A police bomb disposal unit needs a small tracked robot with an arm and a gripper. It lets a technician look at a suspect object, grip it and carry it away from a safe distance. The robot works in train and bus aisles, in houses and on rough ground, in any rain.

Two people lift it out of a car. Each may lift 25 kg, and 3 kg of that goes to tools left on the robot, so the robot itself may weigh 47 kg. The unit's own cameras and tools clip on MIL-STD-1913 rails and run on 24 V.

If the power fails or someone presses stop, the arm must not drop and the gripper must not let go. A dead robot is dragged out by rope. The battery is changed by hand in the field, with the arm folded.

| Target or limit | Value |
|---|---|
| Volume | 40 a year |
| Mass with battery | 47 kg at most |
| Width, arm folded | 450 mm at most |
| Length, arm folded | 1,100 mm at most |
| Payload, full reach ahead | 3 kg |
| Payload, 650 mm to the side of the centreline | 3 kg |
| Reach on the floor, ahead of the tracks | 850 mm |
| Gripper | opens 130 mm, grips with 100 N |
| Speed | 0.7 m/s |
| Ramp and kerb | 30 degrees, 150 mm |
| Running time, mixed use | 3 h at 24 V |
| Protection | IP65 |
| Build cost | 45,000 euros at most |

# The design

## What the loads ask

I expect about 54 kg from a first mass list, so I size for a weight of 530 N, not for the 47 kg I am allowed.

- **Ramp:** 530 × sin 30° plus a tenth of the normal force for rolling gives 311 N.
- **Turning on the spot:** at friction 0.7 and 662 mm of track on the ground, 0.7 × 530 × 0.662 / 4 = 61 N m. Over 320 mm between tracks that is 192 N a track.
- **Kerb strike:** I take five times the weight on one front wheel, 2.65 kN.
- **Arm level at full reach:** 9.81 × (4.3 × 0.28 + 3.6 × 0.73 + 3 × 1.14 + 3 × 1.31) = 110 N m at the shoulder. The terms are upper arm, forearm, hand and payload, in kg and estimated metres.

## A narrow hull between two tracks

The hull is 180 mm wide and each track 80 mm. Over the side bosses and the shoulder camera the robot measures 406 mm, which leaves 22 mm a side in the aisle.

The arm's turret stands 150 mm behind the front road wheel. Further back it would lose reach, and further forward it would tip sooner. Battery and track motors sit behind it as counterweight.

Tools left on the robot ride on a 90 mm rail across the hull's rear wall, between the rope hooks, with a 24 V socket beside it (2 A, no video). On the forearm's rails 3 kg would ask 3 × 9.81 × 0.295 = 8.7 N m of an elbow that has 6 N m to spare. Shaken at five times their weight, with their middle 65 mm behind the wall, they load it with 9.6 N m. That bends 90 mm of its 3 mm sheet to 71 MPa, with yield at about 160 MPa.

| Choice | Taken | Alternative, and why it loses |
|---|---|---|
| Hull | welded sheet | Milled from solid: a 180 × 777 × 143 mm block weighs 54 kg before cutting |
| Folding | forearm beside upper arm | Both in one plane: the tubes meet before the elbow has folded flat |
| Arm joints | hollow strain wave units | Worm drives: 0.2° of backlash is 4.6 mm at 1,315 mm, and the worm bulges beside the joint |
| Track | endless moulded rubber | Pinned links: many more pieces and wearing joints |

## Two motors that don't fit end to end

Each track motor is 174 mm long, so two in line need 348 mm in a 180 mm hull. They lie side by side, and each ends 1 mm short of the far wall. Both sit 41.25 mm from the axle line, a quarter turn apart, so their centres are 58.3 mm apart for 56 mm bodies.

The 16:1 gearhead and an 18 to 37 tooth pair give 33:1. Each track is rated at 20 N m, or 241 N at the cord's 83 mm radius. The pair gives 482 N against the ramp's 311 N. Turning takes 192 × 0.083 = 16 N m a track. At 95 rpm the robot does 0.83 m/s.

## Getting an endless track on and off

The idler axis is 176 mm high, above the 150 mm kerb, so the track can climb the edge. Two springs push the idler along the bisector of the track's two runs, 28.5° up. At 25 N/mm and 9 mm of squeeze they give 450 N together, or about 250 N of track tension.

To change a track, the anchor slides back 30 mm and screws draw the idler back 10 mm more. That frees about 40 × 1.8 = 72 mm of track.

Road wheels run on stub axles from a 10 mm frame plate. The kerb load bends the axle's 12 mm bearing seat to 440 MPa, with yield at 600 MPa. At the frame its moment is 2.65 × 42 = 111 N m. The tapped 12 mm end there would reach about 820 MPa alone, so the axle's collar must carry it. Whether its M8 screw clamps it hard enough must be worked out before release, or the end made thicker.

## One joint layout, four times

Turret, shoulder, elbow and wrist share one stack: frameless motor, spring brake, two encoder discs, driver board and reducer. The arm's wires run through the middle, so none hang outside to snag. Three of the four use the same motor.

| Axis | Needed | Rated |
|---|---|---|
| Shoulder | 110 N m | 130 N m |
| Elbow | 59 N m | 65 N m |
| Wrist pitch | 15 N m | 21 N m |
| Wrist roll, 3 kg held 0.3 m off axis | 9 N m | 12 N m |
| Turret, 15° side slope | 28 N m, plus about 7 for its seal | 40 N m |

The shoulder motor gives 1.4 N m. Through 161:1 at 70 % efficiency that is 158 N m. The elbow's 0.6 N m gives 68 N m. A 1.5 N m brake holds 240 N m at the shoulder when the power goes.

The upper arm is 80 × 50 × 2 mm box. Even the reducer's 229 N m peak bends it to only 20 MPa, so strength doesn't decide its size. The tubes are glued and screwed on milled ends.

## A grip that holds without power

A lead screw pulls a bronze nut whose two racks turn both fingers' links. At 120 N a finger on 74 mm links, each pinion needs 8.9 N m. At 15 mm radius that is 592 N a rack, or about 1,400 N on the screw with losses.

The M8 thread climbs at 3.2°, well under its friction angle of about 6.5°, so the load can't turn it back. The screw needs about 1 N m and the motor gives 1.65 N m. A direct gear drive would need a brake to do the same.

## Materials and processes at 40 a year

The cost aim rules out casting dies and wheel moulds. Only the track gets a mould.

| Pieces | Material | Process, and what it asks |
|---|---|---|
| Hull, lids | aluminium 5052-H32 | laser, bend, weld; deck faced after welding |
| Joint housings, links, turret | aluminium 6061-T6 | milled or turned; 6.5 mm corners in deep pockets |
| Gripper, sprocket core | aluminium 7075-T6 | milled or laser cut |
| Wheels, rollers, sprocket drums | acetal | turned or milled; steel sleeves under the drum screws |
| Drive gears | 16MnCr5 | hobbed, case hardened, bore ground |
| Axles, pins, lead screw | stainless steel 420 | turned |
| Hooks, clamp bars | S355 | laser cut, tapped |
| Track | natural rubber on an aramid ply | compression moulded |

The main bought parts are the motors, reducers, brakes, bearings, battery, computer, radio and cameras. One wheel design serves as road wheel and idler.

## Keeping water out, and hands in

The deck hatches close on sponge in rebates. The screws of the battery lid and the rear rail enter closed nuts, so no water follows their threads. A membrane vent lets hull and arm breathe, so that warming and cooling don't pump water past the seals.

The battery stands right under its own lid, which has eight captive screws. It lifts 80 mm and slides out over the left track, with 12 mm to spare under the folded arm, but only about 6 mm at the arm's rest and over the track.

Power runs through a fuse, a key switch and a contactor. The stop button drops the contactor, and all brakes close. Four loose cores pass from board to board through the joints, with a loop of slack past the shoulder and past the elbow. Wrist roll turns endlessly, so a slip ring feeds the gripper.

## Order of assembly and service

1. Weld the hull, face the deck, then fit hooks, rear rail and its socket, lamps and front camera.
2. Fit track motors, handles, electronics, radio and rear camera.
3. Fit final drives, track frames and tracks.
4. Build up turret, upper arm, forearm, hand and gripper.
5. Close the belly lid and put in the battery.

The belly lid carries the track driver and the video unit. It comes down 130 mm with its plugs in.

## Check against the brief

| Target | Verdict |
|---|---|
| Volume, 40 a year | met: one mould, otherwise general machine work |
| Mass 47 kg | **missed: about 54 kg**; 50 kg with the battery out |
| Width 450 mm | met: 406 mm |
| Length 1,100 mm | met: about 965 mm, hand raised |
| 3 kg at full reach ahead | torque met by calculation at every joint on level ground, with no tools on the arm; the elbow's 59 of 65 N m rests on estimated masses, so forearm and hand must be weighed before release; tipping to be tested (estimate 8.3 kg) |
| 3 kg at 650 mm to the side | to be tested (estimate: tips at 4.3 kg at 750 mm) |
| Reach 850 mm on the floor | met: about 985 mm |
| Gripper 130 mm, 100 N | opening met, 151 mm; 120 N by calculation, to be tested |
| Speed 0.7 m/s | met: 0.83 m/s |
| Ramp 30°, kerb 150 mm | ramp force met; kerb, grip and balance to be tested |
| 3 h at 24 V | to be tested: 600 Wh allows 200 W on average |
| Rails, 24 V tools | met: six rails, three sockets; 3 kg of tools left on the robot ride on the rear rail |
| Holding without power | four joint brakes and the screw hold by calculation; the roll motor's brake to be tested |
| Rope recovery | to be tested: two rear hooks |
| Battery change, arm folded | met, narrowly: about 6 mm clear at the arm's rest and over the track |
| IP65 | to be tested |
| Cost 45,000 euros | not costed; welded sheet, shared joint parts and a single mould serve it, but parts and work must be priced before release |
| Safe distance | open: the unit must name it, then radio and tether be tested over it |

Weak spots that stay open:

- At full reach straight to the side the robot would tip at about 1.4 kg. Beyond 35° of slew the controller therefore keeps the tool within 750 mm. It goes by joint angles and doesn't weigh the load. On a slope its tilt sensor shortens that reach, and stops the arm when the hull begins to heel.
- The front handles stand higher than the underside of a level upper arm. The arm must rise about 6° to swing past them. The controller needs a rule for that, or the handles must come lower.
- The gear cases hang 27 mm above the ground beside the tracks. If the unit's rough ground asks for more, they must shrink; that is still to be asked.
- The elbow has only a tenth of torque in hand, so a heavy tool on the forearm's rails must come off the payload. Whether that suits the unit is still to be asked. Tools left on the robot therefore go on the rear rail.
- A tool on the rear rail hides the stop button if it stands more than 65 mm above the rail's middle. If it hangs 40 mm below, it must end within 95 mm of the wall, or it strikes the ground at the foot of a 30° ramp. The stop button must move clear of such tools, and the unit must still tell me their sizes.

## Seven kilograms too many for two lifters

7 kg must come off, from the milled arm housings and the track frames first, and the controller's 750 mm must be worked out anew: 7 kg off the hull alone would lower the sideways tipping load by 7 × 160 / 590 = 1.9 kg, to 2.4 kg. Until then two people lift the robot only with battery and tools off, at about 25 kg each if they share it evenly. That leaves nothing in hand, so the robot must first be weighed at its handles.

The model that follows has neither the lighter pieces nor the new reach limit. Both hold up its release, as do the axle's clamping, the weighing and the pricing named above.

design.py (build123d, millimetres) builds the pieces and their assembly, and ends with product, the parts list, where each made piece names the folder of its shop programs. Its other words: bodies: what moves as one, the first standing still; joins: how the copies of a body hold; joints: a tree, each at 0 in the pose drawn; stops: copies that meet at the end of a range; loops: pins that close a linkage; couples: gears, screws, belts and cables; rolls: how it runs on the floor; springs: their two ends; cables: drawn only; order: each copy with the way it comes from, and how far; show: about six seconds of the product at work; along: threaded on before the wire is fixed; yearly: how many are made in a year; spec: the ratings, loads, sizes and flows of such a product; drives: what moves each axis; tools: tool points with their payload. Part 1 of 5:

FILE: design.py
"""Tracked bomb disposal robot: welded hull, two rubber tracks, folding five-axis arm and screw-driven gripper.

x to the robot's right, y forward, z up; the origin lies on the floor under the sprocket axis.
"""

import math
from collections import defaultdict, namedtuple
from functools import cache

from build123d import *


def sin(angle):
    return math.sin(math.radians(angle))


def cos(angle):
    return math.cos(math.radians(angle))


def polar(radius, angle, centre=(0, 0)):
    return centre[0] + radius * cos(angle), centre[1] + radius * sin(angle)


# ------------------------------------------------------------------ sizes: general
LEAD_IN = 0.5
CORNER_R = 6.5  # inside corners of deep milled walls
GASKET_T, GASKET_GAP = 1, 0.85  # as cut, and as squeezed
LID_GASKET_T, LID_GASKET_GAP = 2, 1.6  # EPDM of 50 Shore A, soft enough for the arm's sheet lids to squeeze it all round
SPONGE_T, SPONGE_GAP = 3, 2  # closed-cell EPDM, for the lids of the welded hull
LID_T = 3
PITCH = {2.5: 0.45, 3: 0.5, 4: 0.7, 5: 0.8, 6: 1, 8: 1.25, 12: 1.75}
TAP_DRILL = {2.5: 2.05, 3: 2.5, 4: 3.3, 5: 4.2, 6: 5, 8: 6.8}
CLEARANCE = {2.5: 2.9, 3: 3.4, 4: 4.5, 5: 5.5, 6: 6.6, 8: 9}
COUNTERBORE = {2.5: 5, 3: 6.5, 4: 8, 5: 10, 6: 11}
CAP_HEAD = {2.5: (4.5, 2), 3: (5.5, 2.5), 4: (7, 3), 5: (8.5, 4), 6: (10, 5)}  # ISO 4762: across, key
BUTTON_HEAD = {3: (5.7, 1.65, 2), 4: (7.6, 2.2, 2.5), 5: (9.5, 2.75, 3), 6: (10.5, 3.3, 4), 8: (14, 4.4, 5)}  # ISO 7380: across, high, key
SUNK_HEAD = 2.24  # ISO 10642: across, in screw diameters
BEARINGS = {"6001": (12, 28, 8, 17.1), "6004": (20, 42, 12, 27), "6704": (20, 27, 4, 22.4), "6806": (30, 42, 7, 34)}  # bore, outside, width, inner ring
THIN_SECTION = {"6704": 6, "6806": 26}  # grams
SEATS = {"6001": 27.91, "6004": 41.99, "6704": 26.99, "6806": 41.99}  # M7 in aluminium; in acetal, tight enough for 30 K of warmth. Turning shafts are k5

# ------------------------------------------------------------------ sizes: hull (side views are (y, z))
HULL_HALF, SIDE_T, SKIN_T, SKIN_R = 90, 5, 3, 3
INSIDE_HALF = HULL_HALF - SIDE_T
FLOOR_Z, DECK_Z, DECK_T, DECK_STOCK = 62, 205, 5.5, 6  # the deck is welded in proud, and faced with its seams
REAR_Y, REAR_TOP_Z, PANEL_SLOPE = -42, 173, 25
PANEL_RUN = (DECK_Z - REAR_TOP_Z) / sin(PANEL_SLOPE)
NOSE_Y, NOSE_LOW_Z, NOSE_HIGH_Z, CHIN_Y, BROW_Y = 735, 128, 166, 660, 640
HULL_LINE = [polar(PANEL_RUN, PANEL_SLOPE, (REAR_Y, REAR_TOP_Z)), (REAR_Y, REAR_TOP_Z), (REAR_Y, FLOOR_Z), (CHIN_Y, FLOOR_Z),
             (NOSE_Y, NOSE_LOW_Z), (NOSE_Y, NOSE_HIGH_Z), (BROW_Y, DECK_Z)]
DECK_Y = (28, 638.8)
BULKHEAD_Y, BULKHEAD_RIM = (390, 620), (18, 10)
HATCH_HALF, HATCH_R, HATCH_LAP, HATCH_REBATE, HATCH_SCREW = 68, 8, 16.5, 6, 11  # lap, rebate and screws: from the hatch's edge
HATCHES = {"Deck": (44, 87, 2), "Battery": (121, 371, 3)}  # from, to, screws a side
BLIND_NUT = (6.4, 10, 5.4, 1.4, 8.5)  # M4, under the battery lid's screws: its body across and high, its hole, its shank's length, its thread
BELLY_HALF, BELLY_Y, BELLY_LAP = 62, (406, 607), 16  # the hatch under the turret
BELLY_SCREWS = [(x, BELLY_Y[0] - 4 + i * (BELLY_Y[1] - BELLY_Y[0] + 8) / 3) for x in (-BELLY_HALF - 9, BELLY_HALF + 9) for i in range(4)] + [
    (x, y) for x in (-24, 24) for y in (BELLY_Y[0] - 9, BELLY_Y[1] + 9)]
GASKET_STOP = (6, 3.2)  # outside, hole: the rings that set a sponge's squeeze
BOSSES, BOSS_D, BOSS_FOOT, BOSS_PILOT = [(120, 118), (296, 165), (425, 110), (596, 164), (686, 114)], 25, 36, 12
HOOK_X, HOOK_T, HOOK_BACK, HOOK_EYE = 78, 10, -56, (-73, 160)
HOOK_SCREW_Z = (78, 147, 161)  # M6, from inside the hull: two behind the eye, one behind the hook
REAR_RAIL_AT, REAR_SOCKET_AT = (12, 106), (-54, 86)  # across and up the rear wall; nuts and lead pass below the left motor
HOOK_LINE = [(REAR_Y, 66), (REAR_Y, 184, 3), (-58, 184, 6), (-88, 170, 6), (-88, 150, 6), (HOOK_BACK, 135, 6), (HOOK_BACK, 84, 8), (-76, 84, 8),
             (-76, 108, 4), (-88, 108, 4), (-88, 78, 8), (-58, 66, 8)]
HANDLES = {"Rear": ((112, 160), (62, 236)), "Front": ((704, 140), (748, 277))}  # foot and grip of each post
POST_W, POST_T, POST_SCREW_STEP = 22, 10, 24
GRIP_D, GRIP_L, KNOB_D, KNOB_L = 20, 84, 25, 7
BRACKET_T, BRACKET_SCREWS = 6, [(-5, 178), (18, 186)]
Bracket = namedtuple("Bracket", "side top shelf leg holes")  # holes in the shelf: (outward, y)
BRACKETS = {"Radio": Bracket(-1, 273, 52, [(-15, 170, 4), (28, 178, 4), (46, 235, 20), (46, 273), (14, 273), (14, 235, 20), (-15, 185, 8)],
                             [(x, y) for x in (20, 44) for y in (22, 38)]),
            "Camera": Bracket(1, 254, 72, [(-15, 170, 4), (28, 178, 4), (28, 192, 8), (-8, 228, 15), (-8, 254), (-46, 254), (-46, 228, 15)],
                              [(x, y) for x in (24, 48) for y in (-38, -16)])}
LAMPS_X, LAMP_THREAD = (-50, 50), 20  # M20 x 1
VENT_AT, VENT_THREAD = (-40, 60), 12  # across, and up the brow; M12 x 1. Hull and arm breathe through its membrane, not through their seals
NOSE_CAMERA_D, NOSE_CAMERA_FLANGE, NOSE_CAMERA_SCREWS = 20, (42, 28, 3), [(-17, 0), (17, 0)]  # two screws keep it upright

# switch panel: (across, up the slope)
PANEL_T, PANEL_V, WINDOW_HALF, WINDOW_V = 3, (4, 75), 72, (15, 65)
PANEL_SCREWS = [(x, v) for x in (-79, 79) for v in (20, 60)] + [(x, v) for x in (-48, 0, 48) for v in (9, 70)]
CONTROLS = {"Battery gauge": (-24, 39, 36, 20), "Power button": (14, 28, 19, 26), "Reset button": (18, 53, 16, 26), "Stop button": (52, 38, 22, 32),
            "Isolator key": (-58, 50, 19, 28)}  # across, up, panel hole, depth behind the face
EYE_AT, TETHER_AT, GLANDS_AT = (-56, 62), (38, 64), [(-34, 74), (57, 75)]
CHARGE_AT, SOCKET_THREAD = (-12, 60), 12  # the charging socket

# inside the hull
BATTERY, BATTERY_Y, BATTERY_PAD = (130, 240, 65), sum(HATCHES["Battery"][:2]) / 2, (200, 16)
BATTERY_Z = DECK_Z - SPONGE_GAP - BATTERY[2]  # it stands over the tray, right under its own lid
BATTERY_WELL = (60, 42, 26)  # at its top rear edge, for the plugs
BATTERY_GRIP, BATTERY_LIFT = (110, 64, 16), 80  # the handle's well across and along, and the handle's width; the lift that clears gasket and track
TRAY_Z, EAR_T = FLOOR_Z + SKIN_T, 3.5
TRAY_WINDOW = (84, 52)  # under the power board, and under the computer
PILLAR_D, PILLAR_PEG, PILLARS = 12, (8, 6), [(x, y) for x in (-58, 58) for y in (-113, 113)]
POWER_BOARD, POWER_BOARD_Y, BOARD_T, STANDOFF_L = (110, 74), -66, 1.6, 8
POWER_PLUGS = {"gauge": (-24, -29), "power": (6, -29), "reset": (20, -29), "stop": (36, -29), "supply": (-18, 28), "drives": (20, 28), "coil": (37, 28),
               "computer": (-45, 10), "watch": (-36, 29), "arm": (45, 4), "tools": (-38, -29)}
POWER_BOARD_HOLES = [(x, y) for x in (-50, 50) for y in (-32, 32)]
Unit = namedtuple("Unit", "x y size holes")
TRAY_UNITS = {"Contactor": Unit(28, -2, (44, 40, 36), [(-27, 0), (27, 0)]),
              **{name: Unit(-34, y, (40, 22, 18), [(-25, 0), (25, 0)]) for name, y in (("Fuse holder", 10), ("Branch fuse holder", -15))},
              "Computer": Unit(0, 64, (104, 76, 30), [(x, y) for x in (-58, 58) for y in (-26, 26)])}
BELLY_UNITS = {"Track driver": Unit(0, 450, (116, 80, 28), [(x, y) for x in (-50, 50) for y in (-32, 32)]),
               "Video unit": Unit(0, 567, (104, 70, 26), [(x, y) for x in (-44, 44) for y in (-27, 27)])}

# ------------------------------------------------------------------ sizes: running gear
TRACK_X, TRACK_W, CARCASS, TREAD, CORD = 160, 80, 6, 6, 3
PLY_W, PLY_T, PLY_NOSE = 72, 1, 1.5  # the cord ply, CORD deep in the carcass, and the mould's noses that it is wound on
GUIDE_W, GUIDE_H, GUIDE_L = 16, 10, (13, 8)  # drive lugs inside the track: length at root and tip
BLOCKS = [(-40, -13, 0, 21), (-9, 9, 0.5, 19), (13, 40, 0, 21)]  # rows of tread blocks: from, to, stagger in pitches, length
SPROCKET_D, SPROCKET_TEETH, WHEEL_D, ROLLER_D, WHEEL_W = 160, 18, 85, 56, 60
SPROCKET_AT = (0, SPROCKET_D / 2 + CARCASS + TREAD)
WHEELS_AT = [(150 + 128 * i, WHEEL_D / 2 + CARCASS + TREAD) for i in range(5)]
IDLER_AT, ROLLER_AT = (748, 176), (486, 180)
GROOVE_W, WHEEL_WAIST, SPOKES, SPOKE_W, SPOKE_DEPTH = 20, 34, 6, 4, 16
WHEEL_SEAT = 20  # from the wheel's middle to each bearing
AXLE_WASHER = (17, 8.4, 3)  # outside, hole, thickness
AXLE_COLLAR = (24, 5)  # across, thick: it takes the wheel's overhang into the frame
WHEEL_FLOAT = 0.3  # end play, so that no screw loads the balls
FRAME_X, FRAME_T, FRAME_WASHER = 108, 10, (16, 8.4, 1.6)
FRAME_FACE = FRAME_X + FRAME_T
FRAME_FOOT, FRAME_ARCHES_Z = 16, (68, 68, 68, 52)
FRAME_TOP = [(706, 96, 30), (702, 128, 20), (604, 182, 30), (ROLLER_AT[0], 195, 30), (200, 171, 30), (102, 130, 16), (102, 100, 20)]
FRAME_WINDOWS = [[(150, 76), (208, 86), (208, 160), (140, 132)], [(224, 88), (278, 72), (368, 92), (368, 171), (296, 146), (224, 163)],
                 [(384, 118), (446, 130), (462, 180), (384, 173)], [(450, 90), (562, 78), (572, 172), (512, 178), (474, 152)]]
GUARD_AT, GUARD, GUARD_X, BADGE, BADGE_T = (296, 141), (230, 88), 194, (96, 52), 6
GUARD_POSTS = [(x, y) for x in (-80, 80) for y in (-20, 20)]
BADGE_SCREWS = [(-34, 0), (34, 0)]
BEZEL, BEZEL_W = (132, 70), 10  # the ring round the boss: its middle line, and its width
BEZEL_SCREWS = [(BEZEL[0] / 2 * cos(a), BEZEL[1] / 2 * sin(a)) for a in range(30, 360, 60)]
RECOIL_SLOPE, RECOIL, RECOIL_EASE = 28.5, 10, 2  # the slide lies along the track's pull on the idler; the draw screws stand eased off the anchor
FORK_HALF, FORK_ARM, FORK_H, FORK_BACK, FORK_BRIDGE = 38, 6, 24, 60, 14
ROD_OFFSET, ROD_D, ROD_COLLAR, ROD_STUD = 24, 12, 16, (10, 1.5, 13)  # the stud: thread, pitch, length
ROD_FLATS = (14, 5, 17)  # for a spanner: across, from, to
DRAW, DRAW_SCREW, DRAW_WASHER = 10, (6, 25), (17, 6.4, 3)  # a screw in each rod's end draws the idler back by so much
SPRING_D, SPRING_WIRE, SPRING_COILS, SPRING_L, SPRING_FREE = 25, 3.5, 6, 45, 54
ROD_BUSH, ANCHOR_L, ANCHOR_FLANGE = (14, 15), 56, (48, 8)  # the bush: outside, length
ANCHOR_SCREW, TAKE_UP, CLAMP_BAR = (15, 18), (-30, 10), (44, 14, 6)  # screws along and across; the anchor's way back and forward in its slots
TAKE_UP_SLOT = 7.5

# final drive but for the gear case
MODULE, GEAR_TEETH, PINION_TEETH, GEAR_W, BACKLASH = 1.5, 37, 18, 12, 0.1
GEAR_CENTRES, MOTOR_ANGLES = MODULE * (GEAR_TEETH + PINION_TEETH) / 2, {-1: 100, 1: 10}  # left and right: the motors lie side by side across the hull
TRACK_MOTOR_D, TRACK_MOTOR_PILOT, TRACK_MOTOR_PCD, PINION_BORE = 56, 32, 45, 12
TRACK_MOTOR_L, TRACK_MOTOR_TAIL = (56, 82, 36), 44  # gearhead, motor, and the tail that holds brake and encoder
CASE_D, CASE_BORE, CASE_H, CASE_DEPTH, CASE_PCD, SNOUT_D, SNOUT_L = 130, 114, 20, 16, 122, 56, 52
DRIVE_PLATE_T, PLATE_EAR = 6, 8
CASE_X = HULL_HALF + DRIVE_PLATE_T
PLATE_SCREWS = [(74, -61), (74, -22), (74, 22), (74, 61), (22, 114), (22, -114)]  # radius, and angle from the line between the two motors
DRIVE_SHAFT_D, HUB_D, HUB_PCD, CORE_T, CORE_HOLE = 20, 56, 42, 8, 13
DRUM_W, DRUM_BORE, DRUM_PCD, DRUM_WINDOW, DRUM_HUB = 30, 62, 80, (48, 73), (90, 13)  # the hub's recess, and what it leaves
DRUM_SLEEVE, DRUM_SLEEVE_SEAT = (7, 5.3), 6.93  # outside, hole; reamed. The screws clamp these sleeves on the core, so the acetal's creep can't loosen them

# ------------------------------------------------------------------ sizes: arm
TURRET_Y, SHOULDER_Z = 512, 305
UPPER_ARM, FOREARM = 410, 560
UPPER_RISE, FOREARM_RISE, HAND_RISE = 12, 2, 59  # as stowed: above the horizontal
ELBOW_AT = polar(UPPER_ARM, 180 - UPPER_RISE, (TURRET_Y, SHOULDER_Z))
WRIST_AT = polar(FOREARM, FOREARM_RISE, ELBOW_AT)
SHOULDER_X, ELBOW_X, WRIST_X = -26, 5, -24.5  # seat faces of the reducers
PAYLOAD, FREE_SLEW, SIDE_REACH = 3, 35, 750  # kg; the slew to which it holds at full reach

# Joint modules. z runs from the reducer's seat toward the output; the motor lies at negative z
Motor = namedtuple("Motor", "name stator rotor shield")
SMALL_MOTOR, LARGE_MOTOR = Motor("60", 60, 36, 74), Motor("85", 85, 54, 102)
Reducer = namedtuple("Reducer", "size d ring length pcd output output_pcd bore screw count floor ratio motor")
REDUCER_17 = Reducer(17, 80, 15, 18.5, 74, 62, 54, 44, 3, 8, 5, 100, SMALL_MOTOR)
REDUCER_20 = Reducer(20, 90, 22, 33.5, 84, 72, 62, 52, 3, 12, 5, 160, SMALL_MOTOR)
REDUCER_25 = Reducer(25, 110, 24, 37, 102, 88, 76, 64, 4, 12, 6, 160, LARGE_MOTOR)
OUTPUT_PILOT, BEARING_SHIM = 2, (26.8, 23, 0.5)  # the shim: outside, hole, thickness; it is chosen to leave the rotor 0.02 to 0.05 of end play
WEB_Z, STATOR_Z, SHIELD_Z, BRAKE_Z, BOARD_Z, TUBE_END_Z = -5, (-9, -22), -27, -31, -47, -55
END_TURNS, SHIELD_PILOT = 3, 1.5
ROTOR_D, ROTOR_SEAT, ROTOR_BORE, ROTOR_FLAT, ROTOR_Z = 20, 22, 15, 9.3, (14, -44.5)
ROTOR_SEAL = (17, 2.4)  # outside, width: in the shaft's mouth, it runs on the cable tube and keeps the reducer's grease from brake, discs and board
RETAINER, RETAINER_Z = (19.2, 22.4, 0.6), 11  # a spiral ring for 20: groove, outside, thickness; it keeps the wave generator against the front bearing
BRAKE_D, BRAKE_L, BRAKE_PCD = 56, 11, 49
DRIVER_D, DRIVER_HOLE, SPACER_PCD, LARGE_SHIELD_PCD, NOTCH_W, DRIVER_NOTCH_R = 73, 16, 66, 93, 11, 30
SPACERS = [polar(SPACER_PCD / 2, a) for a in (45, 162, 225, 315)]  # one stands aside, out of the motor plug's way; so the board fits one way only
CABLE_TUBE_D, CABLE_TUBE_BORE, CABLE_HOLE = 14, 9, 10
TUBE_FLANGE, TUBE_THREAD, CABLE_BUSH = (18, 1.5), (12, 0.75), (12, 5)  # across and thick; size and pitch; the bush's seat, across and deep
DISC_HUB, DISC_NUT, DISC_SHIM = (18, 2.4), (14, 2.5), (15, 0.3)  # of the output disc, each across and thick; the shim is chosen for the sensor's gap
# A nonius disc faces each side of the board. Its poles are 1.28 wide, so 4 mm away, at the other disc's sensor, no field is left
DISC_D, DISC_T, SENSOR_R, SENSOR_H, SENSOR_GAP = 30, 1.2, 11.24, 0.9, 0.4
MOTOR_DISC_Z, OUTPUT_DISC_Z = BOARD_Z + SENSOR_H + SENSOR_GAP, BOARD_Z - BOARD_T - SENSOR_H - SENSOR_GAP
# The bus and motor plugs lie flat on the board, 11 high with their latches, and the brake's stands beside them. The shoulder's accessory lead is plugged into the back before the board goes in
DRIVER_PLUGS = {"in": (-8, -23.5), "out": (-23.5, -14), "motor": (-2, 24), "brake": (3.5, 31.7), "accessory": (6, -31.5)}
PEG_D, DRIVER_PEGS = 3, [(DRIVER_PLUGS[name][0] + x, -DRIVER_PLUGS[name][1] - y) for name, x, y in (("in", 5.82, 0), ("out", 0, 5.82), ("motor", -4.32, 0))]  # Micro-Fit 3.0, seen from the parts' side
COVER_Z, COVER_FLOOR = -64, 2.5  # of elbow cover and wrist drum

BASE_Y, BASE_TOP, BASE_FLOOR, BASE_PCD, BASE_BORE = (-110, 100), 232, 215, 148, 101
BASE_Z, BASE_GASKET_D, DRAIN_D = DECK_Z, 132, 7  # the base is clamped on bare metal, round a recess for its gasket
BASE_GASKET_T, BASE_RECESS = 2, 1.6  # squeezed by a fifth
HUB_OUTER, HUB_RECESS, HUB_Z, HUB_H, TURRET_PLATE_D, TURRET_PLATE_T = 168, 140, 224, 12, 172, 8
TURRET_POCKET, TURRET_SKIN = (128, -20, -42), 4  # under the plate, clear of shoulder and arm rest: across, from x, from y; what it leaves
TURRET_SEAT_Z = HUB_Z - REDUCER_20.length
TURRET_FLANGE_D, TURRET_FLANGE_PCD, TURRET_FLANGE_T = 126, 113, 7
TURRET_RING, TURRET_COLLAR_H = (94, 2.5), 1.5  # the O-ring under the hub: bore, cord; the housing's collar that it lies round
TURRET_SCREWS = [polar(78, a) for a in (0, 60, 90, 120, 240, 270, 300)]
SHOULDER_FEET, SHOULDER_CABLE_X = [(x, y) for x in (-44, -70) for y in (-25, 25)], -62
SHOULDER_AF, SHOULDER_CHAMFER, SHOULDER_ROUND, SHOULDER_BACK_Z, SHOULDER_COVER_T, SHOULDER_COVER_PCD = 122, 29, 57, -65, 6, 113
SEAT_DEPTH = 4
STALK_AT, STALK_L, STALK_NUT, BALL_D = (-21, -4), 54, 6, 54  # on the shoulder cover: (down, forward)
REST_X, REST_W, REST_FOOT, REST_PAD, REST_PAD_T = 18, 20, (438, 468), (116, 138), 3

TUBE_W, TUBE_WALL, SPIGOT_L, SPIGOT_RAIL, TUBE_SCREW = 50, 2, 44, 13, (28, 12)
SPIGOT_PLAY = 0.5  # a side: it takes up the extrusion's tolerance, and structural epoxy fills it
UPPER_H, FOREARM_H = 80, 70
Link = namedtuple("Link", "af round turn neck height z0 z1 tube_z")  # octagon across flats, its corner radius and turn; where the tube begins; faces
UPPER_ROOT = Link(114, 35, 0, 78, UPPER_H, 25, 77.5, 52.5)
ELBOW_HOUSING = Link(96, 1, -UPPER_RISE - FOREARM_RISE, 62, UPPER_H, -47, 4, -21.5)
FOREARM_ROOT = Link(96, 1, 0, 58, FOREARM_H, 6, 56.5, 31.5)
WRIST_HOUSING = Link(90, 12, 0, 58, FOREARM_H, SHIELD_Z, 23, -2)
WRIST_RELIEF_Z, WRIST_RELIEF_X, WRIST_CABLE = 16.5, 50, (36.5, -14)
UPPER_TUBE_L = UPPER_ARM - UPPER_ROOT.neck - ELBOW_HOUSING.neck
FOREARM_TUBE_L = FOREARM - FOREARM_ROOT.neck - WRIST_HOUSING.neck
ELBOW_COVER_PCD, COVER_ROOM = 90, 76
DRUM_D, DRUM_PCD_WRIST, DRUM_FLUTES, DRUM_FOOT = 90, 84, 16, 7
LIDS, LID_LOBE = {"Upper arm": (110, 101, 102), "Forearm": (90, 81, 82)}, 10  # outside, screw circle, pocket; the lobe round each screw
CLEAT_ANGLE = 225

RAIL_SECTION = [(7.85, 0), (7.85, 3), (10.6, 5.75), (10.6, 6.25), (7.85, 9)]  # half of a MIL-STD-1913 rail
RAIL_H, SLOT_W, SLOT_PITCH, SLOT_DEPTH = 9, 5.23, 10.01, 3
RAILS = {"Long": (110, 30), "Short": (90, 25)}  # length, screws from the middle
RAILS_AT, HAND_RAIL_AT = (209, 381), 75  # from the elbow; from the wrist
SADDLE, SADDLE_T = (10, 38, 5.5), 3  # its ears end under the rail's dovetail, so that a claw slides past
NUT_BAR_W, NUT_BAR_T = 14, 6  # inside the forearm, under the rails

# The hand: s runs from the wrist axis to the fingertips
HAND_W, HAND_H, HAND_WALL, HAND_ROOT_R, HAND_S, HAND_FRONT_S = 56, 60, 4, 38, 142, 120
HAND_Z = REDUCER_17.length + HAND_W / 2
HAND_POCKET_R, BULKHEAD_S, HAND_LID_S, HAND_BOSS_S = 31.5, (97, 103), 126, 50
HAND_LID_STEP = 3.85  # from the link's side to the lid's seat, which passes over the nose's pilot
HAND_LID_SCREWS = [polar(34.7, a) for a in (105, 180, 255)] + [(s, t) for s in (HAND_BOSS_S, sum(BULKHEAD_S) / 2, HAND_FRONT_S) for t in (-26, 26)]
HAND_DRIVER, HAND_DRIVER_S, HAND_SOCKET = (12, 34, 32), -20, (80, -14)  # both hang in the lid
SOCKET_BOSS, SOCKET_BOSS_STUD = (22, 10), (16, 7)  # across and high; its thread and that thread's length
ROLL_MOTOR_D, ROLL_MOTOR_L, ROLL_MOTOR_TAIL, ROLL_PCD, ROLL_PILOT = 42, (68, 27, 14), 32, 34, 24  # gearhead, flat motor, brake
NOSE_PILOT, NOSE_FLANGE, COLLAR_D, COLLAR_S, NOSE_SCREWS = 47, 6, 52, 165, [(x, y) for x in (-22, 22) for y in (-24, 24)]
ROLL_BEARINGS_S, SPINDLE_D, SPINDLE_S, TAIL_D, TAIL_FLAT, TAIL_S = (120, 151), 30, 110, 10, 3.5, 87
NECK_D, NECK_S, NECK_PLUG_ANGLE, NECK_SCREWS = 48, (166, 178), 245, [(x, y) for x in (-16, 16) for y in (-10, 10)]
GRIP_MOTOR_D, GRIP_MOTOR_L, GRIP_MOTOR_PCD = 22, (30, 32), 17
FINGER_W, CHEEK_T, LINK_T, LINK_W, PIN_D, PIN_PLAY = 20, 5, 5, 10, 6, 0.06
PALM_S, PALM_HALF, PALM_SLOT = (184, 196), 41, (12, 185)  # the slot for the rack nut: half its width, its floor
CRANK_AT, GUIDE_AT = (22.5, 214), (35, 190)  # (across, s)
LINK_L, LINK_SHUT, LINK_OPEN, LINK_SQUEEZE = 74, -3, 75, 1  # the links turn on past shut, by their play and the pads' give

# A lead screw draws a bronze nut, whose two racks turn the sector pinions of the drive links
GRIP_MODULE, SECTOR_TEETH, SECTOR_W, SECTOR_HUB, SECTOR_SPAN = 1.25, 24, 18, 15, (-22.5, 97.5)  # the span: from the tooth that meshes when shut
SECTOR_R, RACK_PITCH = GRIP_MODULE * SECTOR_TEETH / 2, math.pi * GRIP_MODULE
RACK_LINE, RACK_W, RACK_S = CRANK_AT[0] - SECTOR_R, FINGER_W - 0.3, (CRANK_AT[1] - 6 * RACK_PITCH, CRANK_AT[1] + RACK_PITCH)
RACK_RATE = math.radians(SECTOR_R)  # mm a degree
SCREW_D, SCREW_LEAD, SCREW_ROOT, SCREW_FLAT = 8, PITCH[8], 6.4, 2  # ISO M8, on the screw and in the nut
THRUST_COLLAR_T, SCREW_END_PLAY = 2.4, 0.2
THRUST_BEARING, THRUST_S = (8, 16, 5), 241
HOUSING_HALF, HOUSING_WALL, HOUSING_TOP = 34, 3, (18, 250)
HOUSING_S = (CRANK_AT[1] + SECTOR_R + 2, RACK_S[1] + RACK_RATE * (LINK_OPEN - LINK_SHUT))  # its roof over the pinions, and the stop that the nut meets when open
TRUNNION_D, TRUNNION_SQUARE = 10, 7
TRUNNION_RING, TRUNNION_GLAND = (9.5, 1.5), (12.4, 1.8)  # the O-ring: bore, cord; its gland in the cheek: across, deep
RUNGS, RUNG_D = [(22, -11), (50, -8)], 6  # on a guide link: (along, across)
LINK_FLOAT = 0.3  # end play a side, at pins and spacers: it takes up the scatter of two plates' thickness
DRIVE_LINK_X, GUIDE_LINK_X, LINK_WASHER = FINGER_W / 2 + CHEEK_T + LINK_FLOAT, 22, (12, 4.3, 1)
PIN_HALVES = {"Short": DRIVE_LINK_X + LINK_T + LINK_FLOAT, "Long": GUIDE_LINK_X + LINK_T + LINK_FLOAT}  # from the middle to the head
CHEEK_SCREWS = [(t, sum(PALM_S) / 2) for t in (-20, 20)] + [(t, 243.5) for t in (-13.5, 13.5)]
FINGER_PINS = [polar(LINK_L, 90 - LINK_SHUT, p) for p in (CRANK_AT, GUIDE_AT)]
TIP_S, PAD_S, GRIP_PAD, FINGER_FACE = 378, (312, 355), (22, FINGER_W, 3), 3.1  # two pads a finger: a pipe lies in the vee between them
TOE_IN, VEE_DEPTH = 1, 5  # the tips meet first, whatever the pins' play
TOOL_S = (PAD_S[0] + PAD_S[1] + GRIP_PAD[0]) / 2

# ------------------------------------------------------------------ places, sketches and holes
UP, DOWN, RIGHT, LEFT, FORWARD, BACK = (0, 0, 1), (0, 0, -1), (1, 0, 0), (-1, 0, 0), (0, 1, 0), (0, -1, 0)
OVER = Rot(180, 0, 0)


def frame(origin, z_dir, x_dir=None):
    return Plane(origin=origin, x_dir=x_dir, z_dir=z_dir).location


def spots(points, z=0, under=False):
    """Places on a face at height z that looks up, or down."""
    return [Pos(x, y, z) * OVER if under else Pos(x, y, z) for x, y in points]


def circle_of(pcd, count, first=0):
    return [polar(pcd / 2, first + 360 * i / count) for i in range(count)]


def on(place, places):
    return [place * p for p in places]


def sunk(places, depth):
    return [p * Pos(0, 0, -depth) for p in places]


def toward(a, b, distance):
    share = distance / math.dist(a[:2], b[:2])
    return a[0] + (b[0] - a[0]) * share, a[1] + (b[1] - a[1]) * share


def turned(*points):
    """Half the section of a round piece, from (diameter, z) or (diameter, z, chamfer)."""
    line, corners = [(p[0] / 2, p[1]) for p in points], []
    for i, p in enumerate(points):
        corners += [toward(line[i], line[i - 1], p[2]), toward(line[i], line[(i + 1) % len(line)], p[2])] if len(p) > 2 else [line[i]]
    with BuildSketch(Plane.XZ) as section:
        Polygon(*corners, align=None)
    return section.sketch


def outline(points, plane=Plane.XY):
    """A polygon from (x, y) or (x, y, corner radius)."""
    with BuildSketch(plane) as shape:
        Polygon(*[p[:2] for p in points], align=None)
        for radius in sorted({p[2] for p in points if len(p) > 2}):
            fillet([v for v in shape.vertices() if any(p[2:] == (radius,) and math.dist(p[:2], (v.X, v.Y)) < 1e-4 for p in points)], radius)
    return shape.sketch


def level(z):
    return Plane.XY.offset(z)


def panel(x0, x1, y0, y1, radius=0, z=0):
    return outline([(x, y, radius) if radius else (x, y) for x, y in ((x0, y0), (x1, y0), (x1, y1), (x0, y1))], level(z))


def disc(d, z=0, centre=(0, 0)):
    with BuildSketch(level(z)) as shape:
        with Locations(centre):
            Circle(d / 2)
    return shape.sketch


def flatted(d, flat, z=0, both=False):
    """A circle with a flat (or two) at that distance from its centre."""
    with BuildSketch(level(z)) as shape:
        Circle(d / 2)
        with Locations((0, 0 if both else flat - d)):
            Rectangle(2 * d, 2 * flat if both else 2 * d, mode=Mode.INTERSECT)
    return shape.sketch


def hexagon(af, z=0):
    with BuildSketch(level(z)) as shape:
        RegularPolygon(af / 2, 6, major_radius=False)
    return shape.sketch


def octagon(af, turn=0):
    return [polar(af / 2 / cos(22.5), turn + 22.5 + 45 * i) for i in range(8)]


def sectors(inner, outer, count, spoke, radius, z=0):
    """The windows between the spokes of a wheel; a spoke lies on the x axis."""
    with BuildSketch(level(z)) as shape:
        Circle(outer)
        Circle(inner, mode=Mode.SUBTRACT)
        with PolarLocations(outer / 2, count):
            Rectangle(outer + 2, spoke, mode=Mode.SUBTRACT)
        fillet(shape.vertices(), radius)
    return shape.sketch


def heading(a, b):
    return math.degrees(math.atan2(b[1] - a[1], b[0] - a[0]))


def wraps_of(rounds):
    """For each of the rounds that a band runs over, anticlockwise: centre, radius, and the angles at which the band meets and leaves it."""
    leave = [(heading(a, b) - math.degrees(math.acos((ra - rb) / math.dist(a, b)))) % 360 for (a, ra), (b, rb) in zip(rounds, rounds[1:] + rounds[:1])]
    return [(c, r, leave[i - 1], leave[i - 1] + (leave[i] - leave[i - 1]) % 360) for i, (c, r) in enumerate(rounds)]


def wrapped(rounds, out=0, z=0):
    """What a band encloses that runs at that distance round the rounds, each (centre, radius)."""
    wraps = wraps_of(rounds)
    with BuildSketch(level(z)) as shape:
        with BuildLine():
            for (c, r, a0, a1), (c2, r2, _, _) in zip(wraps, wraps[1:] + wraps[:1]):
                ThreePointArc(*[polar(r + out, a, c) for a in (a0, (a0 + a1) / 2, a1)])
                Line(polar(r + out, a1, c), polar(r2 + out, a1, c2))
        make_face()
    return shape.sketch


def bent(line, thickness, radius, z=0):
    """The section of a bent strip that lies to the left of the line."""
    ways = [heading(a, b) for a, b in zip(line, line[1:])]
    near, far = [line[0]], [polar(thickness, ways[0] + 90, line[0])]
    for point, before, after in zip(line[1:], ways, ways[1:]):
        turn = (after - before + 180) % 360 - 180
        near.append((*point, radius + thickness * (turn > 0)))
        far.append((*polar(thickness / cos(turn / 2), before + turn / 2 + 90, point), radius + thickness * (turn < 0)))
    return outline(near + [line[-1], polar(thickness, ways[-1] + 90, line[-1])] + far[::-1], level(z))


def teeth(module, count, backlash, first=0, z=0):
    """An involute wheel, 20 degrees, with a tooth at the angle first."""
    pitch = module * count / 2
    base, tip, root = pitch * cos(20), pitch + module, pitch - 1.25 * module
    involute = lambda r: math.tan(math.acos(min(base / r, 1))) - math.acos(min(base / r, 1))
    half = lambda r: math.degrees((math.pi * module / 2 - backlash) / (2 * pitch) + involute(pitch) - involute(r))
    low, step = max(base, root + 0.4 * module), 360 / count
    foot = half(low) + math.degrees(0.2 * module / root)
    with BuildLine() as tooth:
        for way in (-1, 1):
            Line(polar(root, way * foot), polar(low, way * half(low)))
            ThreePointArc(*[polar(r, way * half(r)) for r in (low, pitch, tip)])
        ThreePointArc(polar(tip, -half(tip)), polar(tip, 0), polar(tip, half(tip)))
        ThreePointArc(polar(root, foot), polar(root, step / 2), polar(root, step - foot))
    with BuildSketch(level(z)) as shape:
        add(Face(Wire([edge.rotate(Axis.Z, first + step * i) for i in range(count) for edge in tooth.edges()])))
    return shape.sketch


@cache
def cutter(*points):
    with BuildPart() as tool:
        revolve(turned((0, 0), *points), Axis.Z)
    return tool.part


def sink(places, *points):
    """Takes a stepped hole, (diameter, z) from the face inward, out of the piece being built at each place."""
    with Locations(*places):
        add(cutter(*points), mode=Mode.SUBTRACT)


def drill(places, d, depth):
    sink(places, (d, 0), (d, -depth), (0, -depth))


def clear(places, screw, depth):
    drill(places, CLEARANCE[screw], depth)


def tap(places, screw, depth):
    """A blind thread; the tap drill goes three pitches further and ends in its point."""
    core, end = TAP_DRILL[screw], depth + 3 * PITCH[screw]
    sink(places, (screw, 0), (screw, -depth), (core, -depth), (core, -end), (0, -end - 0.3 * core))


def counterbore(places, screw, depth, head):
    sink(places, (COUNTERBORE[screw], 0), (COUNTERBORE[screw], -head), (CLEARANCE[screw], -head), (CLEARANCE[screw], -depth), (0, -depth))


def countersink(places, screw, depth):
    top, d = SUNK_HEAD * screw, CLEARANCE[screw]
    sink(places, (top, 0), (d, (d - top) / 2), (d, -depth), (0, -depth))


def bore(places, d, depth):
    """A seat with its lead-in."""
    sink(places, (d + 2 * LEAD_IN, 0), (d, -LEAD_IN), (d, -depth), (0, -depth))


# ------------------------------------------------------------------ hull
# Side plates are drawn in the side view: their x is the robot's y, their y its z.
SIDE_VIEW = frame((0, 0, 0), RIGHT, FORWARD)
PANEL = frame((0, REAR_Y, REAR_TOP_Z), (0, -sin(PANEL_SLOPE), cos(PANEL_SLOPE)), RIGHT)
VENT = frame((VENT_AT[0], *toward(*HULL_LINE[-2:], VENT_AT[1])), (0, DECK_Z - NOSE_HIGH_Z, NOSE_Y - BROW_Y), RIGHT)
REAR_RAIL, REAR_SOCKET = [frame((x, REAR_Y, z), BACK, RIGHT) for x, z in (REAR_RAIL_AT, REAR_SOCKET_AT)]
MOTORS_AT = {side: polar(GEAR_CENTRES, angle, SPROCKET_AT) for side, angle in MOTOR_ANGLES.items()}
MOTORS_LINE = sum(MOTOR_ANGLES.values()) / 2
HOOK_SCREWS = [frame((x, REAR_Y + SKIN_T, z), FORWARD) for x in (-HOOK_X, HOOK_X) for z in HOOK_SCREW_Z]
PILLAR_FEET = [(x, BATTERY_Y + y) for x, y in PILLARS]


def unit_holes(units):
    return [(u.x + x, u.y + y) for u in units for x, y in u.holes]


def post_screws(kind):
    foot, grip = HANDLES[kind]
    return [foot, toward(foot, grip, POST_SCREW_STEP)]


def nose_place(x):
    return frame((x, NOSE_Y, (NOSE_LOW_Z + NOSE_HIGH_Z) / 2), FORWARD, RIGHT)


def hatch(kind, out=0, z=0):
    """A hatch in the deck, or what lies that far outside it."""
    y0, y1, _ = HATCHES[kind]
    return panel(-HATCH_HALF - out, HATCH_HALF + out, y0 - out, y1 + out, HATCH_R + out * (out <= HATCH_REBATE), z)


def hatch_screws(kind):
    y0, y1, count = HATCHES[kind]
    x, first, step = HATCH_HALF + HATCH_SCREW, y0 - 4, (y1 - y0 + 8) / (count - 1)
    return [(way * x, first + step * i) for way in (-1, 1) for i in range(count)] + [(0, y0 - HATCH_SCREW), (0, y1 + HATCH_SCREW)]


def belly_hatch(out=0, z=0):
    return panel(-BELLY_HALF - out, BELLY_HALF + out, BELLY_Y[0] - out, BELLY_Y[1] + out, HATCH_R, z)


@cache
def make_hull_side():
    with BuildPart() as piece:
        extrude(outline([HULL_LINE[0], *[(*p, SKIN_R + SKIN_T) for p in HULL_LINE[1:-1]], HULL_LINE[-1]]), SIDE_T)
        with BuildSketch():  # one way in for both track motors
            SlotCenterPoint(toward(*MOTORS_AT.values(), math.dist(*MOTORS_AT.values()) / 2), MOTORS_AT[1], TRACK_MOTOR_D + 2)
        extrude(amount=SIDE_T, mode=Mode.SUBTRACT)
        drill(spots(BOSSES, SIDE_T), BOSS_PILOT + 0.3, SIDE_T)
        drill(spots([polar(r, MOTORS_LINE + a, SPROCKET_AT) for r, a in PLATE_SCREWS] + BRACKET_SCREWS, SIDE_T), 5, SIDE_T)
        drill(spots(post_screws("Rear") + post_screws("Front"), SIDE_T), 6, SIDE_T)
    return piece.part


@cache
def make_belly():
    """Panel land, rear wall, floor and nose, in one bent strip."""
    from_hull = SIDE_VIEW.inverse()
    with BuildPart() as piece:
        extrude(bent(HULL_LINE, SKIN_T, SKIN_R), INSIDE_HALF, both=True)
        extrude(from_hull * PANEL * panel(-WINDOW_HALF, WINDOW_HALF, *WINDOW_V, 8), -SKIN_T, mode=Mode.SUBTRACT)
        extrude(from_hull * belly_hatch(z=FLOOR_Z), SKIN_T, mode=Mode.SUBTRACT)
        drill(on(from_hull, on(PANEL, spots(PANEL_SCREWS)) + spots(BELLY_SCREWS, FLOOR_Z, under=True) + on(nose_place(0), spots(NOSE_CAMERA_SCREWS))), 3, SKIN_T)
        clear(on(from_hull, HOOK_SCREWS), 6, SKIN_T)
        clear(on(from_hull, spots(PILLAR_FEET, FLOOR_Z, under=True)), 5, SKIN_T)
        drill([from_hull * nose_place(x) for x in LAMPS_X], LAMP_THREAD, SKIN_T)
        drill([from_hull * nose_place(0)], NOSE_CAMERA_D + 0.5, SKIN_T)
        drill([from_hull * VENT], VENT_THREAD, SKIN_T)
        drill(on(from_hull, on(REAR_RAIL, rail_screws("Short"))), BLIND_NUT[2], SKIN_T)
        drill([from_hull * REAR_SOCKET], SOCKET_THREAD, SKIN_T)
    return piece.part


@cache
def make_bulkhead():
    low, high = FLOOR_Z + SKIN_T, DECK_Z - DECK_T
    with BuildPart() as piece:
        extrude(panel(-INSIDE_HALF, INSIDE_HALF, low, high), SKIN_T)
        extrude(panel(BULKHEAD_RIM[0] - INSIDE_HALF, INSIDE_HALF - BULKHEAD_RIM[0], low + BULKHEAD_RIM[1], high - 2 * BULKHEAD_RIM[1], 8), SKIN_T, mode=Mode.SUBTRACT)
    return piece.part


@cache
def make_deck_frame():
    with BuildPart() as piece:
        extrude(panel(-INSIDE_HALF, INSIDE_HALF, *DECK_Y), DECK_T)
        for kind in HATCHES:  # a lid is clamped on the faced deck, round the rebate that holds its gasket
            extrude(hatch(kind), DECK_T, mode=Mode.SUBTRACT)
            extrude(hatch(kind, HATCH_REBATE, DECK_T), -SPONGE_GAP, mode=Mode.SUBTRACT)
            drill(spots(hatch_screws(kind), DECK_T), BLIND_NUT[2] if kind == "Battery" else 4, DECK_T)
        drill(spots([(0, TURRET_Y)], DECK_T), BASE_BORE + 5, DECK_T)
        drill(on(Pos(0, TURRET_Y), spots(circle_of(BASE_PCD, 8, 22.5), DECK_T)), 6, DECK_T)
    return piece.part


@cache
def make_frame_boss():
    length = FRAME_X - HULL_HALF
    with BuildPart() as piece:
        revolve(turned((0, -SIDE_T), (BOSS_PILOT, -SIDE_T, LEAD_IN), (BOSS_PILOT, 0), (BOSS_FOOT, 0), (BOSS_FOOT, 3), (BOSS_D, 5), (BOSS_D, length, LEAD_IN), (0, length)), Axis.Z)
        tap([Pos(0, 0, length)], 8, 15.5)
    return piece.part


@cache
def make_deck_cover():
    with BuildPart() as piece:
        extrude(hatch("Deck", HATCH_LAP), LID_T)
        clear(spots(hatch_screws("Deck"), LID_T), 4, LID_T)
        clear(spots([EYE_AT], LID_T), 8, LID_T)
        drill(spots(GLANDS_AT + [TETHER_AT, CHARGE_AT], LID_T), SOCKET_THREAD + 0.3, LID_T)
    return piece.part


@cache
def make_battery_lid():
    with BuildPart() as piece:
        extrude(hatch("Battery", HATCH_LAP), LID_T)
        clear(spots(hatch_screws("Battery"), LID_T), 4, LID_T)
    return piece.part


@cache
def make_hatch_gasket(kind):
    with BuildPart() as piece:
        extrude(hatch(kind, HATCH_REBATE - 0.3), SPONGE_T)
        extrude(hatch(kind), SPONGE_T, mode=Mode.SUBTRACT)
    return piece.part


@cache
def make_belly_lid():
    """It carries the track driver and the video unit, and opens the way to the turret's board and the leads in the nose."""
    with BuildPart() as piece:
        extrude(belly_hatch(BELLY_LAP), LID_T)
        countersink(spots(BELLY_SCREWS, under=True), 3, LID_T)
        clear(spots(unit_holes(BELLY_UNITS.values()), LID_T), 4, LID_T)
    return piece.part


@cache
def make_belly_gasket():
    with BuildPart() as piece:
        extrude(belly_hatch(BELLY_LAP), SPONGE_T)
        extrude(belly_hatch(), SPONGE_T, mode=Mode.SUBTRACT)
        drill(spots(BELLY_SCREWS, SPONGE_T), GASKET_STOP[0], SPONGE_T)
    return piece.part


@cache
def make_switch_panel():
    with BuildPart() as piece:
        extrude(panel(-INSIDE_HALF, INSIDE_HALF, *PANEL_V, 5), PANEL_T)
        clear(spots(PANEL_SCREWS, PANEL_T), 3, PANEL_T)
        for x, v, d, _ in CONTROLS.values():
            drill(spots([(x, v)], PANEL_T), d + 0.3, PANEL_T)
    return piece.part


@cache
def make_panel_gasket():
    with BuildPart() as piece:
        extrude(panel(-INSIDE_HALF, INSIDE_HALF, *PANEL_V, 5), SPONGE_T)
        extrude(panel(-WINDOW_HALF, WINDOW_HALF, *WINDOW_V, 8), SPONGE_T, mode=Mode.SUBTRACT)
        drill(spots(PANEL_SCREWS, SPONGE_T), GASKET_STOP[0], SPONGE_T)
    return piece.part


@cache
def make_tow_hook():
    with BuildPart() as piece:
        extrude(outline(HOOK_LINE), HOOK_T)
        drill(spots([HOOK_EYE], HOOK_T), 13, HOOK_T)
        tap([frame((REAR_Y, z, HOOK_T / 2), RIGHT) for z in HOOK_SCREW_Z], 6, 11)
    return piece.part


@cache
def make_handle_post(kind):
    foot, grip = HANDLES[kind]
    with BuildPart() as piece:
        with BuildSketch():
            SlotCenterPoint(toward(foot, grip, math.dist(foot, grip) / 2), grip, POST_W)
        extrude(amount=POST_T)
        clear(spots(post_screws(kind), POST_T), 6, POST_T)
        clear(spots([grip], POST_T), 8, POST_T)
    return piece.part


@cache
def make_handle_grip():
    with BuildPart() as piece:
        revolve(turned((0, 0), (GRIP_D, 0, LEAD_IN), (GRIP_D, GRIP_L - KNOB_L), (KNOB_D, GRIP_L - KNOB_L, 1), (KNOB_D, GRIP_L, 2), (0, GRIP_L)), Axis.Z)
        tap([OVER], 8, 18)
    return piece.part


def bracket_line(kind):
    b = BRACKETS[kind]
    return [(b.shelf, b.top), (0, b.top), (0, min(p[1] for p in b.leg))]


def shelf_screws(kind):
    b = BRACKETS[kind]
    return [frame((x, b.top - BRACKET_T, -b.side * y), BACK) for x, y in b.holes]


def foot_screws(kind):
    return [frame((BRACKET_T, z, -BRACKETS[kind].side * y), RIGHT) for y, z in BRACKET_SCREWS]


@cache
def make_bracket(kind):
    """x points away from the hull, y up."""
    b = BRACKETS[kind]
    with BuildPart() as piece:
        extrude(bent(bracket_line(kind), BRACKET_T, BRACKET_T + 1), 60, both=True)
        extrude(outline(b.leg, Plane(origin=(0, 0, 0), x_dir=(0, 0, -b.side), z_dir=(b.side, 0, 0))), b.shelf, both=True, mode=Mode.INTERSECT)
        clear(shelf_screws(kind), 4, BRACKET_T)
        clear(foot_screws(kind), 5, BRACKET_T)
    return piece.part


@cache
def make_guard_post():
    length = GUARD_X - FRAME_FACE
    with BuildPart() as piece:
        revolve(turned((0, 0), (PILLAR_D, 0, LEAD_IN), (PILLAR_D, length, LEAD_IN), (0, length)), Axis.Z)
        tap([OVER, Pos(0, 0, length)], 5, 12)
    return piece.part

@cache
def make_battery_pillar():
    """It clamps the tray to the floor; its peg stands in a foot of the battery."""
    length, (peg, high) = BATTERY_Z - TRAY_Z - SKIN_T, PILLAR_PEG
    with BuildPart() as piece:
        revolve(turned((0, 0), (PILLAR_D, 0, LEAD_IN), (PILLAR_D, length), (peg, length), (peg, length + high, 2), (0, length + high)), Axis.Z)
        tap([OVER], 5, 12)
    return piece.part


@cache
def make_board_tray():
    with BuildPart() as piece:
        extrude(panel(-66, 66, -122, 122, 6), SKIN_T)
        with BuildSketch():
            with Locations((0, POWER_BOARD_Y), (0, TRAY_UNITS["Computer"].y)):
                RectangleRounded(*TRAY_WINDOW, 6)
        extrude(amount=SKIN_T, mode=Mode.SUBTRACT)
        clear(spots(PILLARS, SKIN_T), 5, SKIN_T)
        drill(spots(unit_holes(TRAY_UNITS.values()), SKIN_T), 3, SKIN_T)
        drill(on(Pos(0, POWER_BOARD_Y), spots(POWER_BOARD_HOLES, SKIN_T)), 4.2, SKIN_T)
    return piece.part


@cache
def make_power_board():
    with BuildPart() as piece:
        extrude(panel(-POWER_BOARD[0] / 2, POWER_BOARD[0] / 2, -POWER_BOARD[1] / 2, POWER_BOARD[1] / 2), BOARD_T)
        drill(spots(POWER_BOARD_HOLES, BOARD_T), 3.2, BOARD_T)
    return piece.part


# ------------------------------------------------------------------ running gear
TRACK_WHEELS = [(SPROCKET_AT, SPROCKET_D / 2), (WHEELS_AT[-1], WHEEL_D / 2), (IDLER_AT, WHEEL_D / 2), (ROLLER_AT, ROLLER_D / 2)]
ANCHOR_FACE = -FORK_BACK - SPRING_L
ANCHOR_MIDDLE = ANCHOR_FACE - ANCHOR_L / 2
ANCHOR_SCREWS = [(x, y) for x in (-ANCHOR_SCREW[0], ANCHOR_SCREW[0]) for y in (-ANCHOR_SCREW[1], ANCHOR_SCREW[1])]
ANCHOR_AT = polar(ANCHOR_MIDDLE, RECOIL_SLOPE, IDLER_AT)


def track_loop(out, z=0):
    """All that lies within that distance of the track's inner face."""
    return wrapped(TRACK_WHEELS, out, z)


def track_stations(stagger):
    """One place a pitch on the track's inner face, with x pointing outward; the first lies behind the sprocket."""
    wraps, runs = wraps_of(TRACK_WHEELS), []
    for (c, r, a0, a1), (c2, r2, _, _) in zip(wraps, wraps[1:] + wraps[:1]):
        runs.append((math.radians(a1 - a0) * (r + CORD), lambda t, c=c, r=r, a0=a0: (polar(r, a0 + math.degrees(t / (r + CORD)), c), a0 + math.degrees(t / (r + CORD)))))
        start = polar(r, a1, c)
        runs.append((math.dist(start, polar(r2, a1, c2)), lambda t, start=start, a1=a1: (polar(t, a1 + 90, start), a1)))
    length = sum(run for run, _ in runs)
    count = round(length * SPROCKET_TEETH / (math.pi * (SPROCKET_D + 2 * CORD)))
    places = []
    for i in range(count):
        t = (math.radians(180 - wraps[0][2]) * (SPROCKET_D / 2 + CORD) + (i + stagger) * length / count) % length
        for run, point in runs:
            if 0 <= t < run:
                places.append(Pos(*point(t)[0]) * Rot(0, 0, point(t)[1]))
            t -= run
    return places


@cache
def make_track_cord():
    """The endless ply that carries the track's pull and keeps its pitch."""
    with BuildPart() as piece:
        extrude(track_loop(CORD + PLY_T / 2), PLY_W / 2, both=True)
        extrude(track_loop(CORD - PLY_T / 2), PLY_W / 2, both=True, mode=Mode.SUBTRACT)
    return piece.part


@cache
def make_track(corded=True):
    """Moulded round its cord ply; the noses that carry the ply leave a notch between the lugs."""
    with BuildPart() as piece:
        extrude(track_loop(CARCASS), TRACK_W / 2, both=True)
        for z0, z1, stagger, length in BLOCKS:
            with BuildSketch(level(z0)):
                with Locations(*track_stations(stagger)):
                    Polygon((CORD, -length / 2), (CARCASS + TREAD + 1, 3.5 - length / 2), (CARCASS + TREAD + 1, length / 2 - 3.5), (CORD, length / 2), align=None)
                add(track_loop(CARCASS + TREAD), mode=Mode.INTERSECT)
            extrude(amount=z1 - z0)
        extrude(track_loop(0), TRACK_W / 2, both=True, mode=Mode.SUBTRACT)
        with BuildSketch():
            with Locations(*track_stations(0.5)[::4]):
                Rectangle(2 * CARCASS, PLY_NOSE)
            add(track_loop(CORD - PLY_T / 2), mode=Mode.INTERSECT)
        extrude(amount=TRACK_W / 2, both=True, mode=Mode.SUBTRACT)
        with BuildSketch():
            with Locations(*track_stations(0)):
                Polygon((1, -GUIDE_L[0] / 2), (1, GUIDE_L[0] / 2), (-GUIDE_H, GUIDE_L[1] / 2), (-GUIDE_H, -GUIDE_L[1] / 2), align=None)
        extrude(amount=GUIDE_W / 2, both=True)
        if corded:
            add(make_track_cord(), mode=Mode.SUBTRACT)
    return piece.part


@cache
def make_track_frame():
    feet = []
    for (y, z), following, arch in zip(WHEELS_AT, WHEELS_AT[1:] + [None], (*FRAME_ARCHES_Z, None)):
        feet += [(y - FRAME_FOOT, z - FRAME_FOOT, 12), (y + FRAME_FOOT, z - FRAME_FOOT, 12)] + ([((y + following[0]) / 2, arch, 20)] if following else [])
    with BuildPart() as piece:
        extrude(outline(feet + FRAME_TOP), FRAME_T)
        for window in FRAME_WINDOWS:
            extrude(outline([(*p, 12) for p in window]), FRAME_T, mode=Mode.SUBTRACT)
        drill(spots(WHEELS_AT + [ROLLER_AT], FRAME_T), BEARINGS["6001"][0], FRAME_T)
        clear(spots(BOSSES, FRAME_T), 8, FRAME_T)
        with BuildSketch():  # the anchor goes back in these slots to fit a track, and forward to take it up
            with Locations(*on(Pos(*ANCHOR_AT) * Rot(0, 0, RECOIL_SLOPE), spots([(sum(TAKE_UP) / 2, way * ANCHOR_SCREW[1]) for way in (-1, 1)]))):
                SlotCenterToCenter(2 * ANCHOR_SCREW[0] + TAKE_UP[1] - TAKE_UP[0], TAKE_UP_SLOT)
        extrude(amount=FRAME_T, mode=Mode.SUBTRACT)
        clear(on(Pos(*GUARD_AT), spots(GUARD_POSTS, FRAME_T)), 5, FRAME_T)
    return piece.part


def wheel_section(d):
    half, seat = WHEEL_W / 2, SEATS["6001"]
    side = [(round(seat) - 4, WHEEL_SEAT), (seat, WHEEL_SEAT), (seat, half, LEAD_IN), (d, half, 1.5), (d, GROOVE_W / 2), (WHEEL_WAIST, GROOVE_W / 2)]
    return turned(*side, *[(p[0], -p[1], *p[2:]) for p in side[::-1]])


@cache
def make_road_wheel():
    """Also the idler."""
    with BuildPart() as piece:
        revolve(wheel_section(WHEEL_D), Axis.Z)
        for way in (-1, 1):
            extrude(sectors(18, WHEEL_D / 2 - 4.5, SPOKES, SPOKE_W, 4.5, way * WHEEL_W / 2), -way * SPOKE_DEPTH, mode=Mode.SUBTRACT)
    return piece.part


@cache
def make_return_roller():
    with BuildPart() as piece:
        revolve(wheel_section(ROLLER_D), Axis.Z)
    return piece.part


AXLE_MIDDLE = TRACK_X - FRAME_FACE
BEARING_SPAN = WHEEL_SEAT + BEARINGS["6001"][2]


@cache
def make_stub_axle():
    d, near, far = BEARINGS["6001"][0] - 0.02, AXLE_MIDDLE - BEARING_SPAN, AXLE_MIDDLE + BEARING_SPAN + WHEEL_FLOAT
    with BuildPart() as piece:
        revolve(turned((0, 1 - FRAME_T), (d, 1 - FRAME_T, LEAD_IN), (d, 0), (AXLE_COLLAR[0], 0), (*AXLE_COLLAR, LEAD_IN), (16, AXLE_COLLAR[1]), (16, near),
                       (d, near), (d, far, LEAD_IN), (0, far)), Axis.Z)
        tap([Pos(0, 0, 1 - FRAME_T) * OVER, Pos(0, 0, far)], 8, 17)
    return piece.part


@cache
def make_idler_fork():
    """x runs along the slide, from the idler's axis."""
    inner, bridge = FORK_HALF - FORK_ARM, FORK_BRIDGE - FORK_BACK
    side = [(-FORK_BACK, FORK_HALF, 3), (12, FORK_HALF, 2), (12, inner, 1), (bridge, inner, 4.5)]
    with BuildPart() as piece:
        extrude(outline(side + [(p[0], -p[1], p[2]) for p in side[::-1]]), FORK_H / 2, both=True)
        drill([frame((0, FORK_HALF, 0), FORWARD)], BEARINGS["6001"][0], 2 * FORK_HALF)
        drill([frame((-FORK_BACK, y, 0), LEFT) for y in (-ROD_OFFSET, ROD_OFFSET)], ROD_STUD[0], FORK_BRIDGE)
    return piece.part


def clip_groove(d, groove, z, width):
    return [(d, z), (groove, z), (groove, z + width), (d, z + width)]


@cache
def make_idler_pin():
    d, end = BEARINGS["6001"][0] - 0.02, FORK_HALF + 3.5
    with BuildPart() as piece:
        revolve(turned((0, -end), (d, -end, LEAD_IN), *clip_groove(d, 9, -FORK_HALF - 1.25, 1.15), *clip_groove(d, 9, FORK_HALF + 0.1, 1.15), (d, end, LEAD_IN), (0, end)), Axis.Z)
    return piece.part


@cache
def make_spacer(d, hole, length):
    with BuildPart() as piece:
        revolve(turned((hole, 0), (d, 0), (d, length), (hole, length)), Axis.Z)
    return piece.part


ROD_RECESS = DRAW + 1  # the rod and its rear bush end so far inside the anchor
ROD_END = SPRING_L + ANCHOR_L - ROD_RECESS


@cache
def make_recoil_rod():
    """M10 into the fork, and tapped for the draw screw; the collar takes the spanner, carries the spring and ends the recoil."""
    (stud, _, length), collar, guide, (across, z0, z1) = ROD_STUD, SPRING_L - RECOIL, ROD_D - 0.03, ROD_FLATS
    with BuildPart() as piece:
        revolve(turned((0, -length), (stud, -length, 1), (stud, -3), (7.8, -3), (7.8, 0), (ROD_COLLAR, 0), (ROD_COLLAR, collar), (guide, collar),
                       (guide, ROD_END, LEAD_IN), (0, ROD_END)), Axis.Z)
        for angle in (0, 180):
            extrude(Rot(0, 0, angle) * panel(-ROD_COLLAR, ROD_COLLAR, across / 2, ROD_COLLAR, z=z0), z1 - z0, mode=Mode.SUBTRACT)
        tap([Pos(0, 0, ROD_END)], DRAW_SCREW[0], DRAW_SCREW[1] - 2)
    return piece.part


@cache
def make_recoil_spring():
    # Six coils, 25 N/mm, 225 N as fitted; drawn as the sleeve that they fill
    return make_spacer(SPRING_D, SPRING_D - 2 * SPRING_WIRE, SPRING_L)
